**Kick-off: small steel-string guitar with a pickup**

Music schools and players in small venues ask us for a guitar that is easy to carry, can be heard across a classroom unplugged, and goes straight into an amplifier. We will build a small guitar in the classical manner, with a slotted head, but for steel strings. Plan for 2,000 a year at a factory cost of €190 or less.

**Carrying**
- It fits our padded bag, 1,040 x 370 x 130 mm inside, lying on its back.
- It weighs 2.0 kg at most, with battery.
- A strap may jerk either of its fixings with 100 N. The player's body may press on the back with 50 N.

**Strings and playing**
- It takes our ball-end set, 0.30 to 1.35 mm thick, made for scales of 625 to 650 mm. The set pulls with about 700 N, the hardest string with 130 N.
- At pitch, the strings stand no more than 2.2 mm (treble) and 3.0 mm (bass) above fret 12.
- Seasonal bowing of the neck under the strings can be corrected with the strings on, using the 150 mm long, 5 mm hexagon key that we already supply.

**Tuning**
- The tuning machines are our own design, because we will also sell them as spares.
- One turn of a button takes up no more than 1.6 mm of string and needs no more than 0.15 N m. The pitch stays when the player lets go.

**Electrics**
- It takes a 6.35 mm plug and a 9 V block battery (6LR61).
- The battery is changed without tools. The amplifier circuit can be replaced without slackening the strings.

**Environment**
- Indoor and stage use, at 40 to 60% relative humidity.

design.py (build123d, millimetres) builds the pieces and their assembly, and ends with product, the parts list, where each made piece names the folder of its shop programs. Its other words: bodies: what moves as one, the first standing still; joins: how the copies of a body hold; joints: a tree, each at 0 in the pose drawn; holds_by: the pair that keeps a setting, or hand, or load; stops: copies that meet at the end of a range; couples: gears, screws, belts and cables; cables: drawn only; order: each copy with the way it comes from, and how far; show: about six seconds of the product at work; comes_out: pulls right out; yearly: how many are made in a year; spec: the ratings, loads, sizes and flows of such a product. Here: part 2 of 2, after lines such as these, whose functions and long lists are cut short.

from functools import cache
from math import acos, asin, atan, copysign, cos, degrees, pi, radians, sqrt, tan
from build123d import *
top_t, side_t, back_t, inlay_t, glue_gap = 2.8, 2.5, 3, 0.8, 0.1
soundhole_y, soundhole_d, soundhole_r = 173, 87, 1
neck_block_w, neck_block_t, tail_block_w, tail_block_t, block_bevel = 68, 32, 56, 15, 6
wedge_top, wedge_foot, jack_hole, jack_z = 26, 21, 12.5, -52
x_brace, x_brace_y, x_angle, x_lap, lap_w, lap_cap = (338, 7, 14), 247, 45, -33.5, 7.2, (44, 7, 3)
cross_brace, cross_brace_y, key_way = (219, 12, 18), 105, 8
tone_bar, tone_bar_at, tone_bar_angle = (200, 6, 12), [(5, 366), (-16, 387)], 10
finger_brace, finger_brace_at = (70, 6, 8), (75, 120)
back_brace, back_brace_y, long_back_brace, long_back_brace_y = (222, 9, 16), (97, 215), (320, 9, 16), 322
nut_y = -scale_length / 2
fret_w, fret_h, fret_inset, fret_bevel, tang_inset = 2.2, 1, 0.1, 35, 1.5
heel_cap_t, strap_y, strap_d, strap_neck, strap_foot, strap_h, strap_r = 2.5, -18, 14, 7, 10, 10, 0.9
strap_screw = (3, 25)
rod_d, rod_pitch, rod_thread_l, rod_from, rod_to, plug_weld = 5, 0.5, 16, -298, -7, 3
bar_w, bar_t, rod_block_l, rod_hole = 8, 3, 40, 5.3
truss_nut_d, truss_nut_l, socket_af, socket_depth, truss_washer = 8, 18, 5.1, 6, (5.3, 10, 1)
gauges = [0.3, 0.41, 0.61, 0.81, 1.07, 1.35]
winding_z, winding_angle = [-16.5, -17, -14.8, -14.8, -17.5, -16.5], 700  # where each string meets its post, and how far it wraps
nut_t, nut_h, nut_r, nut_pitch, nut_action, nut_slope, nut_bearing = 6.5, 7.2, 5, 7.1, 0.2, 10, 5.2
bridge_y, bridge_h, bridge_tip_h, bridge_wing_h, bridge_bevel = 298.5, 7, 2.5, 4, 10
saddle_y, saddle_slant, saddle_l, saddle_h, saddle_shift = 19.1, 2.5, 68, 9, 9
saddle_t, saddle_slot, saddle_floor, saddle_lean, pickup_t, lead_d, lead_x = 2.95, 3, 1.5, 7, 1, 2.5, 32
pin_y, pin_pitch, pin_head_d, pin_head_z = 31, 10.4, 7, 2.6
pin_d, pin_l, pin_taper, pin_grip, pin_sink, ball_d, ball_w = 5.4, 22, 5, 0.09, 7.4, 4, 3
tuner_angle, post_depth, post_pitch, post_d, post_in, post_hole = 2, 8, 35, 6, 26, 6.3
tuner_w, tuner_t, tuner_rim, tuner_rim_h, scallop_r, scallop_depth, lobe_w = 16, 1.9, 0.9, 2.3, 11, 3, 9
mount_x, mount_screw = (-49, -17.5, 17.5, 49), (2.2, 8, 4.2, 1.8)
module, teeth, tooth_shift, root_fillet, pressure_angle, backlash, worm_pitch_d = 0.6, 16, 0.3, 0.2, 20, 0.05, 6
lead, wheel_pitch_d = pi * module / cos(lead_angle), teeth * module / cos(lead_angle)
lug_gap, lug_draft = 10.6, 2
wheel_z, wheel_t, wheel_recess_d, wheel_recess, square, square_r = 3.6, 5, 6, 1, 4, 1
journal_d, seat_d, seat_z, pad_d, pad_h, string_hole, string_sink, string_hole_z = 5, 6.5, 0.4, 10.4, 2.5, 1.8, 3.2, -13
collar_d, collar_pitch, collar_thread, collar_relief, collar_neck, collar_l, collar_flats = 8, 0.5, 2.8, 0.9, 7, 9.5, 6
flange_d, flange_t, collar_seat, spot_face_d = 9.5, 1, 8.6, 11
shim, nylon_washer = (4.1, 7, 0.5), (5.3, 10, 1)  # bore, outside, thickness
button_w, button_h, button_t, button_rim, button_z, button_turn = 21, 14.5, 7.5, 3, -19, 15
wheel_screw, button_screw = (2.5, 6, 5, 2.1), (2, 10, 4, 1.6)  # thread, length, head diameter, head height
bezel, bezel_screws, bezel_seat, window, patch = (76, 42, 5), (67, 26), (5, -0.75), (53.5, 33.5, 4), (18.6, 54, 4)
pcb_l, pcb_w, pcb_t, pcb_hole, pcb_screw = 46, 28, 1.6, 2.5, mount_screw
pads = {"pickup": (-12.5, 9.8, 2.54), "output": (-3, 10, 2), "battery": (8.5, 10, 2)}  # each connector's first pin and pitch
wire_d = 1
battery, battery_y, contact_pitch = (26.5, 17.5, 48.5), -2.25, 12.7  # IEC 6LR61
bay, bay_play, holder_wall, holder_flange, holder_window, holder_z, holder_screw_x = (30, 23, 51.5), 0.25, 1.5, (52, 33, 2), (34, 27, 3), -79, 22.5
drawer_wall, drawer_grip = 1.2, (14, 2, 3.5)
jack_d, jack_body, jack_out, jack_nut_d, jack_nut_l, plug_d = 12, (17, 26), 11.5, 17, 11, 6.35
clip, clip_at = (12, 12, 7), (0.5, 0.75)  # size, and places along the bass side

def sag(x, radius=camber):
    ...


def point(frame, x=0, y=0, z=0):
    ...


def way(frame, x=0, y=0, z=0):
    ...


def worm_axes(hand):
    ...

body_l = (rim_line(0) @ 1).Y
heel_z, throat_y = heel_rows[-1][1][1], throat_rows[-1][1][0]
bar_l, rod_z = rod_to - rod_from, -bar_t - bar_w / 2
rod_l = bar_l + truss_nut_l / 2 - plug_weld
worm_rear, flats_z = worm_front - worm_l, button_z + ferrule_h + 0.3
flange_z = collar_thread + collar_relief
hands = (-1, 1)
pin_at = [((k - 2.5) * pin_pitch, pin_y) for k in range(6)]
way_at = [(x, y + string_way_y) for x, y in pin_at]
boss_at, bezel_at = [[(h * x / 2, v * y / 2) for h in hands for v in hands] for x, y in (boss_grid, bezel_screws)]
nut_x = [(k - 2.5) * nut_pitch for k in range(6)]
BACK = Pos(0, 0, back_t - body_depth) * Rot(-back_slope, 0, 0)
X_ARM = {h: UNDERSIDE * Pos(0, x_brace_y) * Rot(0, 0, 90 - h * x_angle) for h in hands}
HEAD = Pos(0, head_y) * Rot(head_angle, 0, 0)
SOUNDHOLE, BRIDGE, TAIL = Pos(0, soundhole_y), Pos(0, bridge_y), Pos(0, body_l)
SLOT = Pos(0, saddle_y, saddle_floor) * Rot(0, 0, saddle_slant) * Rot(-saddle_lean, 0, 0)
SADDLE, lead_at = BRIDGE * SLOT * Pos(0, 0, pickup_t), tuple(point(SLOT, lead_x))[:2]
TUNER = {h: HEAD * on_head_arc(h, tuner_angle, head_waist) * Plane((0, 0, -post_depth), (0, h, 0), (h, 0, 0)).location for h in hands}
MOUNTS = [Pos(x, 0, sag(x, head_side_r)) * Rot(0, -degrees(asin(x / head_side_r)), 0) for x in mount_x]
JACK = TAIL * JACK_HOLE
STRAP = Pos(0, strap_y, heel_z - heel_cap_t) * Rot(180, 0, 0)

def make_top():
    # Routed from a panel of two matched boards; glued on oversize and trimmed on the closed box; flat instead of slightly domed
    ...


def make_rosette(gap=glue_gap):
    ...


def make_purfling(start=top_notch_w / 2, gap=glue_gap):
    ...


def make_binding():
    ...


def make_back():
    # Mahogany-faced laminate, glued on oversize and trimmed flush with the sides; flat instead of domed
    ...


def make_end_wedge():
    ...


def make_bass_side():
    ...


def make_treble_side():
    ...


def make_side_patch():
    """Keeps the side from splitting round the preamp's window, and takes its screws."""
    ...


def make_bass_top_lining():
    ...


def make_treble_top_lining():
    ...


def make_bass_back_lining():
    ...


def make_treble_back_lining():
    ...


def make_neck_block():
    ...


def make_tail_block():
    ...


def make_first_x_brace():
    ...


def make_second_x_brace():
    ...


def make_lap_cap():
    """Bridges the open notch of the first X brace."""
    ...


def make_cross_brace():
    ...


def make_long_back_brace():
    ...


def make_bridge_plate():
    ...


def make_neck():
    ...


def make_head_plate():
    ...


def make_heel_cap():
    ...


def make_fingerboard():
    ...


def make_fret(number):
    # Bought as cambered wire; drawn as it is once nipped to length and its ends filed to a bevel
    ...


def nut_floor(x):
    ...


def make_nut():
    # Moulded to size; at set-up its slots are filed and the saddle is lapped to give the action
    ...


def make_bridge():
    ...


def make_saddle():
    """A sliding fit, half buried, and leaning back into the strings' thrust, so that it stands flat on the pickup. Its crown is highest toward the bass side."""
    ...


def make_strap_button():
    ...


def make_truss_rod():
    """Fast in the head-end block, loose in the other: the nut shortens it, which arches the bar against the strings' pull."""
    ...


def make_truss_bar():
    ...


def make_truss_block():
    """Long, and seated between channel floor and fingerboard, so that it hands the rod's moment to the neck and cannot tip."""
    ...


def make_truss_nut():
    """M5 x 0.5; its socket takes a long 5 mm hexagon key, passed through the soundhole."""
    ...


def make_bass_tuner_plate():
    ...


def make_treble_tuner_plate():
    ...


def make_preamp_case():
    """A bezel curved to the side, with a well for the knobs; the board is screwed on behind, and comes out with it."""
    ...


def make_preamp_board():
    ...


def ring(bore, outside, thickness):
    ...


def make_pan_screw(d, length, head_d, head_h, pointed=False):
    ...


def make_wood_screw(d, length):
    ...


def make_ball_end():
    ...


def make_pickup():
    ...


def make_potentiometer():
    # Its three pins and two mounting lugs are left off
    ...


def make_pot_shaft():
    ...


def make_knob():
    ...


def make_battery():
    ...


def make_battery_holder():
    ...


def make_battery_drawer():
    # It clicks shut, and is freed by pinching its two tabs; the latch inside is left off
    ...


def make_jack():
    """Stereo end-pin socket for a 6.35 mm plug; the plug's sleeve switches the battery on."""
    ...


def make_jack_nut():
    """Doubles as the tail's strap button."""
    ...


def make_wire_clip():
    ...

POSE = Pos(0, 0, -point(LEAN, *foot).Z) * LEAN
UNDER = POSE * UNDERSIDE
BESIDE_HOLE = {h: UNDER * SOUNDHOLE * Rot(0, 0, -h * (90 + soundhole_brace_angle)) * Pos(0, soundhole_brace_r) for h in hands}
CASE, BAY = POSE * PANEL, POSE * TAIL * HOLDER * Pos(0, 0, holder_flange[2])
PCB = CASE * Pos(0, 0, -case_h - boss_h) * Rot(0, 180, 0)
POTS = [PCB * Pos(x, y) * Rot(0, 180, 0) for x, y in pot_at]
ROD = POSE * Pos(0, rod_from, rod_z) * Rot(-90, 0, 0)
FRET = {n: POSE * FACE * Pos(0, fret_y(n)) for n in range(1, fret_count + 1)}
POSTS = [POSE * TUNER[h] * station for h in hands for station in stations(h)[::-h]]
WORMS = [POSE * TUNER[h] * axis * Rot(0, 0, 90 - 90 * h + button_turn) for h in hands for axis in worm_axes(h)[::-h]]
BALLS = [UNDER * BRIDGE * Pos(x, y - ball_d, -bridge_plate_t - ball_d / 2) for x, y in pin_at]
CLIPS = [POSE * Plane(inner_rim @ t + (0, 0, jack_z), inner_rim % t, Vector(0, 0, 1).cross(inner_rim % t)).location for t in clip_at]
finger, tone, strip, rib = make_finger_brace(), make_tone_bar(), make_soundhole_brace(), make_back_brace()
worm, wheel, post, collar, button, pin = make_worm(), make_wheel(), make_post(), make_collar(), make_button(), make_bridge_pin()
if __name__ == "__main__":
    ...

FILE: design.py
    assembly = Compound(children=[
        POSE * make_neck_block(),  # Neck block-1
        POSE * TAIL * make_tail_block(),  # Tail block-1
        POSE * make_bass_side(),  # Bass side-1
        POSE * make_treble_side(),  # Treble side-1
        POSE * TAIL * make_end_wedge(),  # End wedge-1
        CASE * make_side_patch(),  # Side patch-1

        POSE * make_bass_top_lining(),  # Bass top lining-1
        POSE * make_treble_top_lining(),  # Treble top lining-1
        POSE * make_bass_back_lining(),  # Bass back lining-1
        POSE * make_treble_back_lining(),  # Treble back lining-1
        POSE * BACK * make_back(),  # Back-1
        *[POSE * BACK * Pos(0, y) * Rot(180, 0, 0) * rib for y in back_brace_y],  # Back brace
        POSE * BACK * Pos(0, long_back_brace_y) * Rot(180, 0, 0) * make_long_back_brace(),  # Long back brace-1
        POSE * make_top(),  # Top-1
        POSE * SOUNDHOLE * make_rosette(),  # Rosette-1
        POSE * make_purfling(),  # Purfling-1
        POSE * make_binding(),  # Binding-1
        POSE * X_ARM[1] * Pos(-x_lap, 0) * make_first_x_brace(),  # First X brace-1
        POSE * X_ARM[-1] * Pos(-x_lap, 0) * make_second_x_brace(),  # Second X brace-1
        POSE * X_ARM[1] * Pos(0, 0, -x_brace[2]) * make_lap_cap(),  # Lap cap-1
        UNDER * Pos(0, cross_brace_y) * make_cross_brace(),  # Cross brace-1
        *[UNDER * Pos(x, y) * Rot(0, 0, tone_bar_angle) * tone for x, y in tone_bar_at],  # Tone bar
        *[POSE * X_ARM[h] * Pos(x, -h * (finger_brace[0] + x_brace[1]) / 2) * Rot(0, 0, 90) * finger for h in hands for x in finger_brace_at],  # Finger brace
        *[BESIDE_HOLE[h] * strip for h in hands],  # Soundhole brace
        UNDER * BRIDGE * make_bridge_plate(),  # Bridge plate-1
        POSE * BRIDGE * make_bridge(),  # Bridge-1
        POSE * SADDLE * make_saddle(),  # Saddle-1
        *[POSE * BRIDGE * Pos(x, y, bridge_h) * pin for x, y in pin_at],  # Bridge pin
        *[at * Pos(-ball_w / 2, 0) * Rot(0, 90, 0) * make_ball_end() for at in BALLS],  # String ball end
        POSE * make_neck(),  # Neck-1
        POSE * HEAD * make_head_plate(),  # Head plate-1
        POSE * Pos(0, 0, heel_z) * make_heel_cap(),  # Heel cap-1
        POSE * make_fingerboard(),  # Fingerboard-1
        POSE * Pos(0, nut_y) * make_nut(),  # Nut-1
        FRET[1] * make_fret(1),  # Fret 1-1
        FRET[2] * make_fret(2),  # Fret 2-1
        FRET[3] * make_fret(3),  # Fret 3-1
        FRET[4] * make_fret(4),  # Fret 4-1
        FRET[5] * make_fret(5),  # Fret 5-1
        FRET[6] * make_fret(6),  # Fret 6-1
        FRET[7] * make_fret(7),  # Fret 7-1
        FRET[8] * make_fret(8),  # Fret 8-1
        FRET[9] * make_fret(9),  # Fret 9-1
        FRET[10] * make_fret(10),  # Fret 10-1
        FRET[11] * make_fret(11),  # Fret 11-1
        FRET[12] * make_fret(12),  # Fret 12-1
        FRET[13] * make_fret(13),  # Fret 13-1
        FRET[14] * make_fret(14),  # Fret 14-1
        FRET[15] * make_fret(15),  # Fret 15-1
        FRET[16] * make_fret(16),  # Fret 16-1
        FRET[17] * make_fret(17),  # Fret 17-1
        FRET[18] * make_fret(18),  # Fret 18-1
        FRET[19] * make_fret(19),  # Fret 19-1
        FRET[20] * make_fret(20),  # Fret 20-1
        ROD * Pos(0, 0, plug_weld) * make_truss_rod(),  # Truss rod-1
        ROD * Pos(0, -(bar_w + bar_t) / 2) * make_truss_bar(),  # Truss bar-1
        *[ROD * Pos(0, 0, z) * make_truss_block() for z in (0, bar_l - rod_block_l)],  # Truss block
        ROD * Pos(0, 0, bar_l) * ring(*truss_washer),  # Truss washer-1
        ROD * Pos(0, 0, bar_l + truss_washer[2]) * make_truss_nut(),  # Truss nut-1
        POSE * STRAP * make_strap_button(),  # Strap button-1
        POSE * STRAP * Pos(0, 0, strap_h - 0.2) * make_wood_screw(*strap_screw),  # Strap screw-1
        POSE * TUNER[-1] * make_treble_tuner_plate(),  # Treble tuner plate-1
        POSE * TUNER[1] * make_bass_tuner_plate(),  # Bass tuner plate-1
        *[POSE * TUNER[h] * at * Pos(0, 0, tuner_t) * make_pan_screw(*mount_screw, True) for h in hands for at in MOUNTS],  # Mounting screw
        *[at * worm for at in WORMS],  # Worm
        *[at * Pos(0, 0, z - shim[2]) * ring(*shim) for z in (worm_rear, lug_gap / 2) for at in WORMS],  # Thrust washer
        *[at * Pos(0, 0, flange_z - collar_seat) * Rot(180, 0, 0) * collar for at in WORMS],  # Collar
        *[at * Pos(0, 0, button_z) * button for at in WORMS],  # Button
        *[at * Pos(0, 0, button_z - button_h) * Rot(180, 0, 0) * make_pan_screw(*button_screw) for at in WORMS],  # Button screw
        *[at * post for at in POSTS],  # Post
        *[at * Pos(0, 0, pad_h) * ring(*nylon_washer) for at in POSTS],  # Nylon washer
        *[at * Pos(0, 0, wheel_z) * wheel for at in POSTS],  # Wheel
        *[at * Pos(0, 0, wheel_z + wheel_t - wheel_recess) * make_pan_screw(*wheel_screw) for at in POSTS],  # Wheel screw
        POSE * BRIDGE * SLOT * make_pickup(),  # Pickup-1
        CASE * make_preamp_case(),  # Preamp case-1
        *[CASE * Pos(x, y, bezel_seat[1]) * make_pan_screw(*mount_screw, True) for x, y in bezel_at],  # Case screw
        PCB * make_preamp_board(),  # Preamp board-1
        *[PCB * Pos(x, y, pcb_t) * make_pan_screw(*pcb_screw, True) for x, y in boss_at],  # Board screw
        *[at * make_potentiometer() for at in POTS],  # Potentiometer
        *[at * make_pot_shaft() for at in POTS],  # Pot shaft
        *[at * make_knob() for at in POTS],  # Knob
        BAY * make_battery_holder(),  # Battery holder-1
        *[BAY * Pos(h * holder_screw_x, 0) * make_pan_screw(*mount_screw, True) for h in hands],  # Holder screw
        BAY * make_battery_drawer(),  # Battery drawer-1
        BAY * Pos(0, battery_y, -drawer_wall) * make_battery(),  # Battery-1
        POSE * JACK * make_jack(),  # Jack-1
        POSE * JACK * make_jack_nut(),  # Jack nut-1
        *[at * make_wire_clip() for at in CLIPS],  # Wire clip
    ])

def string(k):
    """Round the ball end, up the pin's groove, over saddle and nut, twice round the post and into its cross hole."""
    r, x, hand, up = gauges[k] / 2, pin_at[k][0], hands[k // 3], way(POSE, z=1)
    coil, climb, post = post_d / 2 + r, string_hole_z - winding_z[k], f"post {k + 1}"
    corners = [point(POSE * BRIDGE, x, pin_y - pin_sink / 2, bridge_h + r),
               point(POSE * SADDLE, x, 0, saddle_h - sag(x - saddle_shift) + r),
               point(POSE, nut_x[k], nut_y, nut_floor(nut_x[k]) + r),
               point(POSE, nut_x[k], nut_y - nut_bearing, nut_floor(nut_x[k]) - nut_bearing * tan(radians(nut_slope)) + r),
               point(POSTS[k], 0, coil, winding_z[k])]
    path = [["guitar", point(at, 0, ball_d / 2 - 0.3), way(at, z=1)] for at in [BALLS[k] * Rot(turn, 0, 0) for turn in (120, 240, 360)]]
    path += [["guitar", point(POSE * BRIDGE, *way_at[k], z), up] for z in (-top_t - 1, bridge_h - 2)]
    for a, b in zip(corners, corners[1:]):
        along = (b - a).normalized()
        path += [["guitar", a + along / 2, along], ["guitar", b - along / 2, along]]
    turns = [POSTS[k] * Pos(0, 0, winding_z[k] + climb * n / 8) * Rot(0, 0, hand * winding_angle * n / 8) for n in range(1, 9)]
    path += [[post, point(at, 0, coil), way(at, -hand)] for at in turns]
    path += [[post, point(POSTS[k], 0, y, string_hole_z), way(POSTS[k], y=-1)] for y in (post_d / 3, -post_d)]
    return {"d": gauges[k], "finish": "steel" if k < 2 else "phosphor bronze", "through": path}


def wires(terminal, colours, across, *route):
    # Side by side along a route of (place, direction), each to its own pin; the last loop lets the preamp be drawn out and unplugged. Plugs are left off
    x, y, pitch = pads[terminal]
    return [{"d": wire_d, "finish": f"{colour} rubber", "through": [
        *[["guitar", at + across * 1.1 * wire_d * (n - (len(colours) - 1) / 2), along] for at, along in [*route, (point(PCB, x - 25, y - 10, 60), way(PCB, 1))]],
        ["guitar", point(PCB, x + n * pitch, y, pcb_t), way(PCB, z=-1)]]} for n, colour in enumerate(colours)]


def through_clips(shift):
    return [*[(point(at, 0, 0, clip[2] / 2 + 0.3 + shift), way(at, -1)) for at in CLIPS[::-1]], (point(POSE, 80 - shift, soundhole_y, jack_z), way(POSE, -1, -1))]


def made(material, finish, *names, **more):
    return {name: {"folder": name.lower().replace(" ", "_"), "material": material, "finish": finish, **more} for name in names}


def thread(male, d, pitch, start, end, frame=Pos()):
    return {"male": male, "d": d, "pitch": pitch, "from": point(frame, z=start), "to": point(frame, z=end)}


def lug_threads(hand):
    return [thread(False, collar_d, collar_pitch, -lug_gap / 2, -collar_seat, axis) for axis in worm_axes(hand)]


def bought(name, material, finish, **more):
    return {"bought": name, "material": material, "finish": finish, **more}


def copies(name, last, first=1):
    return [f"{name}-{n}" for n in range(first, last + 1)]


def joined(base, others, how="glue"):
    return [[other, base, how] for other in others]


def put(names, frame, travel, x=0, y=0, z=0):
    return {"put": [names] if isinstance(names, str) else names, "from": way(frame, x, y, z), "travel": travel}


def tuner_steps(hand, name):
    frame, first = POSE * TUNER[hand], 1 if hand < 0 else 4
    three = lambda piece: copies(piece, first + 2, first)
    return [{"group": name, "steps": [
        {"put": [f"{name} plate-1"]}, put(copies("Thrust washer", first + 8, first + 6), frame, 30, y=-1), put(three("Post"), frame, 12, z=-1),
        *[put(three(piece), frame, 15, z=1) for piece in ("Nylon washer", "Wheel", "Wheel screw")],
        *[{**put(f"Worm-{n}", frame, 20, y=-1), "lead": lead, "at": WORMS[n - 1].position} for n in range(first, first + 3)],
        *[put(three(piece), frame, 30, y=-1) for piece in ("Thrust washer", "Collar", "Button", "Button screw")]]},
        put(f"@{name}", frame, 35, z=1),
        *[put(f"Mounting screw-{n}", frame * at, 20, z=1) for n, at in enumerate(MOUNTS, 3 + 2 * hand)]]


frets = [f"Fret {n}-1" for n in FRET]
sides, blocks = ["Bass side-1", "Treble side-1"], ["Neck block-1", "Tail block-1"]
top_linings, x_braces = ["Bass top lining-1", "Treble top lining-1"], ["First X brace-1", "Second X brace-1"]
back_linings, back_braces = ["Bass back lining-1", "Treble back lining-1"], [*copies("Back brace", 2), "Long back brace-1"]
small_braces = ["Cross brace-1", "Bridge plate-1", *copies("Tone bar", 2), *copies("Finger brace", 4), *copies("Soundhole brace", 2)]
controls = ("volume", "tone")
jack_name, pot_name = "stereo end-pin jack socket 6.35 mm with strap nut", "potentiometer Alps RK09K 50k log, vertical, 20 mm D shaft"
holder_name = "9 V battery holder with latching drawer, spring contacts and plug lead"

product = {
    "name": "Electro-acoustic parlor guitar",
    "yearly": 2000,
    "pieces": {
        # Body and neck are varnished, and bridge and fingerboard oiled, after gluing up, so that all glue faces are bare, though each piece lists its own coat
        **made("spruce", "spruce", "Top", "First X brace", "Second X brace", "Lap cap", "Cross brace", "Tone bar", "Finger brace", "Soundhole brace", "Back brace", "Long back brace"),
        **made("mahogany", "mahogany", "Neck", "Bass side", "Treble side", "Neck block", "Tail block"),
        **made("beech", "beech", "Bass top lining", "Treble top lining", "Bass back lining", "Treble back lining"),
        **made("plywood", "mahogany", "Back", "Side patch"),
        **made("maple", "maple", "Binding", "End wedge", "Bridge plate"),
        **made("rosewood", "rosewood", "Rosette", "Purfling", "Fingerboard", "Head plate", "Heel cap", "Bridge"),
        **made("bakelite", "#2c2d31 plastic", "Nut", "Saddle"),
        **made("ABS", "black plastic", "Bridge pin", "Button", "Preamp case"),
        **made("zinc", "black paint", "Bass tuner plate", threads=lug_threads(1)),
        **made("zinc", "black paint", "Treble tuner plate", threads=lug_threads(-1)),
        **made("brass C360", "blackened steel", "Collar", threads=[thread(True, collar_d, collar_pitch, 0, collar_thread)]),
        **made("free-cutting steel 11SMnPb30", "blackened steel", "Worm"),
        **made("brass C360", "blackened steel", "Post", "Strap button"),
        **made("brass C360", "nickel", "Wheel"),
        **made("structural steel S355", "blackened steel", "Truss bar", "Truss block"),
        **made("structural steel S355", "blackened steel", "Truss rod", threads=[thread(True, rod_d, rod_pitch, rod_l, rod_l - rod_thread_l)]),
        **made("brass C360", "brass", "Truss nut", threads=[thread(False, rod_d, rod_pitch, 0, truss_nut_l - socket_depth)]),
        **made("FR4", "green plastic", "Preamp board"),
        **{f"Fret {n}": bought(f"fret wire {fret_w} x {fret_h}, cambered, cut to length", "nickel silver", "nickel") for n in FRET},
        "String ball end": bought("ball end of a steel guitar string", "brass C360", "brass"),
        "Strap screw": {"bought": "WOOD 3x25", "finish": "blackened steel"},
        **{f"{name} screw": {"bought": "TAPPING 2.2x8", "finish": "blackened steel"} for name in ("Mounting", "Case", "Board", "Holder")},
        "Wheel screw": {"bought": "ISO7045 M2.5x6", "finish": "blackened steel"},
        "Button screw": {"bought": "ISO7045 M2x10", "finish": "blackened steel"},
        "Nylon washer": {"bought": "NYLON M5", "finish": "black plastic"},
        "Truss washer": {"bought": "ISO7089 M5"},
        "Thrust washer": bought("shim washer 4 x 7 x 0.5", "spring steel", "blackened steel"),
        "Pickup": bought("under-saddle piezo pickup with shielded lead", "copper", "copper", grams=1),
        "Potentiometer": bought(pot_name, "steel DC01", "zinc steel", grams=1),
        "Pot shaft": bought(pot_name, "PA6", "black plastic", grams=1),
        "Knob": bought("push-on knob 13 mm for a 6 mm D shaft", "ABS", "black plastic", grams=1),
        "Battery": bought("9 V battery 6LR61", "steel DC01", "dark grey paint", grams=45),
        "Battery holder": bought(holder_name, "ABS", "black plastic", grams=13),
        "Battery drawer": bought(holder_name, "ABS", "black plastic", grams=6),
        "Jack": bought(jack_name, "brass C360", "nickel", grams=25, threads=[thread(True, jack_d, 1, -4, jack_out)]),
        "Jack nut": bought(jack_name, "brass C360", "blackened steel", grams=8, threads=[thread(False, jack_d, 1, 0, jack_nut_l)]),
        "Wire clip": bought("self-adhesive cable clip 12 mm", "PA6", "black plastic", grams=1),
    },
    "bodies": {
        "guitar": ["Neck block-1"],
        **{f"button {n}": [f"Worm-{n}", f"Button-{n}", f"Button screw-{n}"] for n in range(1, 7)},
        **{f"post {n}": [f"Post-{n}", f"Wheel-{n}", f"Wheel screw-{n}"] for n in range(1, 7)},
        **{name: [f"Pot shaft-{n}", f"Knob-{n}"] for n, name in enumerate(controls, 1)},
        "battery drawer": ["Battery drawer-1", "Battery-1"],
        "truss nut": ["Truss nut-1"],
    },
    "joins": [
        *[[side, block, "glue"] for side in sides for block in blocks],
        *[[strip, side, "glue"] for strip, side in zip(top_linings + back_linings, 2 * sides)],
        *[[bar, strip, "glue"] for bar in (*x_braces, "Cross brace-1") for strip in top_linings],
        *[[bar, strip, "glue"] for bar in back_braces for strip in back_linings],
        ["End wedge-1", "Tail block-1", "glue"], ["Side patch-1", "Bass side-1", "glue"],
        *joined("Back-1", sides + blocks + back_linings + back_braces),
        *joined("Top-1", [*blocks, *top_linings, *x_braces, *small_braces, "Rosette-1", "Purfling-1", "Binding-1", "Bridge-1", "Fingerboard-1"]),
        *joined("Binding-1", sides),
        ["Second X brace-1", "First X brace-1", "glue"], *joined("Lap cap-1", x_braces),
        *joined("Neck-1", ["Neck block-1", "Head plate-1", "Heel cap-1", "Fingerboard-1"]),
        ["Nut-1", "Head plate-1", "glue"],
        ["Pickup-1", "Bridge-1", "rests"], ["Saddle-1", "Pickup-1", "rests"],  # the strings, not their weight, press both into the slot
        *joined("Fingerboard-1", frets),  # pressed home, so that tang and barbs grip the slot, with a bead of glue under the crown
        *joined("Truss bar-1", copies("Truss block", 2), "weld"),  # TIG, along both flanks, dressed flush
        *joined("Neck-1", copies("Truss block", 2)),  # seated on the channel's floor, with silicone at their flanks against rattle
        ["Truss rod-1", "Truss block-1", "weld"],  # TIG plug weld, filling the hole over the rod's end
        *joined("Bridge-1", copies("Bridge pin", 6), "press"),  # a taper, pushed in by thumb and pulled to change a string
        # The ball ends have no join: each hangs on its string, whose pull jams it against bridge plate and pin
        *joined("Bass side-1", copies("Wire clip", 2)),  # adhesive pads
        *joined("Preamp board-1", copies("Potentiometer", 2), "solder"),
        *[[f"Knob-{n}", f"Pot shaft-{n}", "press"] for n in (1, 2)],
    ],
    "joints": [
        *[{"name": f"button {n}", "type": "hinge", "on": "guitar", "moves": f"button {n}", "at": at.position, "axis": way(at, z=1)} for n, at in enumerate(WORMS, 1)],
        *[{"name": f"post {n}", "type": "hinge", "on": "guitar", "moves": f"post {n}", "at": at.position, "axis": way(at, z=1)} for n, at in enumerate(POSTS, 1)],
        *[{"name": name, "type": "hinge", "on": "guitar", "moves": name, "at": at.position, "axis": way(at, z=1), "range": [-140, 140]} for name, at in zip(controls, POTS)],
        {"name": "battery drawer", "type": "slide", "on": "guitar", "moves": "battery drawer", "at": BAY.position, "axis": way(BAY, z=1), "range": [0, bay[2] + 5],
         "comes_out": True, "holds_by": ["Battery drawer-1", "Battery holder-1"]},
        {"name": "truss nut", "type": "screw", "on": "guitar", "moves": "truss nut", "at": point(ROD, z=bar_l), "axis": way(ROD, z=1), "pitch": rod_pitch, "range": [0, 17 * 360], "comes_out": True},
    ],
    "stops": [{"joint": "truss nut", "at": 0, "between": ["Truss nut-1", "Truss washer-1"]}],  # relief is set up to a turn past this, as rod and neck give
    "couples": [{"follows": f"post {n}", "drive": f"button {n}", "ratio": hands[n > 3] / teeth, "between": [f"Wheel-{n}", f"Worm-{n}"]} for n in range(1, 7)],
    "cables": [
        *[string(k) for k in range(6)],
        *wires("pickup", ("white", "black"), way(POSE, 1),  # core and screen of one coaxial lead
               *[(point(POSE * BRIDGE, *lead_at, z), way(POSE, z=-1)) for z in (saddle_floor, -10)], (point(POSE, 45, x_brace_y, -40), way(POSE, y=-1))),
        *wires("battery", ("red", "black"), way(POSE, z=1), (point(BAY, 0, battery_y, -bay[2] - holder_wall), way(BAY, z=-1)), *through_clips(1.2)),
        *wires("output", ("white", "grey", "black"), way(POSE, z=1),  # tip, sleeve and ring in one screened lead
               (point(POSE * JACK, z=-side_t - tail_block_t - jack_body[1]), way(POSE, y=-1)), *through_clips(0)),
    ],
    "order": [
        {"put": ["Neck block-1"]}, put("Bass side-1", POSE, 120, z=1), put("Treble side-1", POSE, 120, z=1), put("Tail block-1", POSE, 120, z=1), put("End wedge-1", POSE, 20, y=1),
        put(top_linings, POSE, 30, z=1), put(back_linings, POSE, 40, z=-1),
        put("Side patch-1", CASE, 20, z=-1), *[put(f"Wire clip-{n}", at, 20, z=1) for n, at in enumerate(CLIPS, 1)],
        {"group": "back", "steps": [{"put": ["Back-1"]}, put(back_braces, POSE, 30, z=1)]}, put("@back", POSE * BACK, 50, z=-1),
        {"group": "top", "steps": [
            {"put": ["Top-1"]}, put(["Rosette-1", "Purfling-1"], POSE, 10, z=1), put("First X brace-1", POSE, 30, z=-1), put("Second X brace-1", POSE, 30, z=-1), put(["Lap cap-1", *small_braces], POSE, 30, z=-1)]},
        put("@top", POSE, 50, z=1), put("Binding-1", POSE, 20, z=1),
        {"group": "neck", "steps": [
            {"put": ["Neck-1"]}, put("Head plate-1", POSE * HEAD, 20, z=1), put("Heel cap-1", POSE, 20, z=-1),
            {"group": "truss", "steps": [
                {"put": ["Truss rod-1"]}, put("Truss block-1", ROD, 20, z=-1), put("Truss block-2", ROD, 30, z=1), put("Truss bar-1", POSE, 10, z=1),
                put("Truss washer-1", ROD, 20, z=1), put("Truss nut-1", ROD, 20, z=1)]},
            put("@truss", POSE, 20, z=1), put("Fingerboard-1", POSE, 20, z=1), put(frets, POSE, 10, z=1)]},
        put("@neck", POSE, 100, z=1), put("Bridge-1", POSE, 20, z=1), put("Pickup-1", POSE * SADDLE, 15, z=1), put("Saddle-1", POSE * SADDLE, 15, z=1),
        {"put": ["Jack-1"], "path": [way(POSE, y=-1) * (body_l - soundhole_y - 20), way(POSE, z=1) * 80]}, put("Jack nut-1", POSE, 20, y=1),
        put("Battery holder-1", BAY, 60, z=1), put(copies("Holder screw", 2), BAY, 20, z=1),
        {"group": "drawer", "steps": [{"put": ["Battery drawer-1"]}, put("Battery-1", BAY, 25, y=-1)]}, put("@drawer", BAY, 60, z=1),
        {"group": "preamp", "steps": [
            {"put": ["Preamp board-1"]}, *[put([f"Potentiometer-{n}", f"Pot shaft-{n}"], CASE, 15, z=1) for n in (1, 2)], put("Preamp case-1", CASE, 30, z=1),
            put(copies("Board screw", 4), CASE, 15, z=-1), put(copies("Knob", 2), CASE, 15, z=1)]},
        put("@preamp", CASE, 40, z=1), put(copies("Case screw", 4), CASE, 20, z=1),
        put("Nut-1", POSE, 15, z=1), *tuner_steps(-1, "Treble tuner"), *tuner_steps(1, "Bass tuner"),
        put("Strap button-1", POSE, 15, z=-1), put("Strap screw-1", POSE, 35, z=-1),
        {"put": copies("String ball end", 6), "path": [way(POSE, y=1) * ball_d, way(POSE, z=1) * 30]}, put(copies("Bridge pin", 6), POSE, 35, z=1),
    ],
    "show": [{"move": {f"button {n}": 1080, f"button {7 - n}": 1080}, "seconds": 1.8} for n in (1, 2, 3)] + [{"move": {"volume": 135, "tone": -135}, "seconds": 1}],
    "spec": {
        "size": [945, 330, 115], "grams": 1700, "volts": 9,
        "work": [{"drive": "button 6", "by": "finger", "out": "post 6", "travel": 360 / teeth, "newtons": 450}],
        "loads": [{"on": "Bridge-1", "newtons": 700, "way": way(POSE, y=-1), "at": point(POSE * BRIDGE, 0, saddle_y, bridge_h)},
                  {"on": "Neck-1", "newtons": 700, "way": way(POSE, y=1), "at": point(POSE, 0, nut_y, nut_h)},
                  {"on": "Post-4", "newtons": 130, "way": way(POSE * HEAD, y=1), "at": point(POSTS[3], 0, post_d / 2, winding_z[3])},
                  {"on": "Strap button-1", "newtons": 100, "way": way(POSE, 1)}],
    },
}
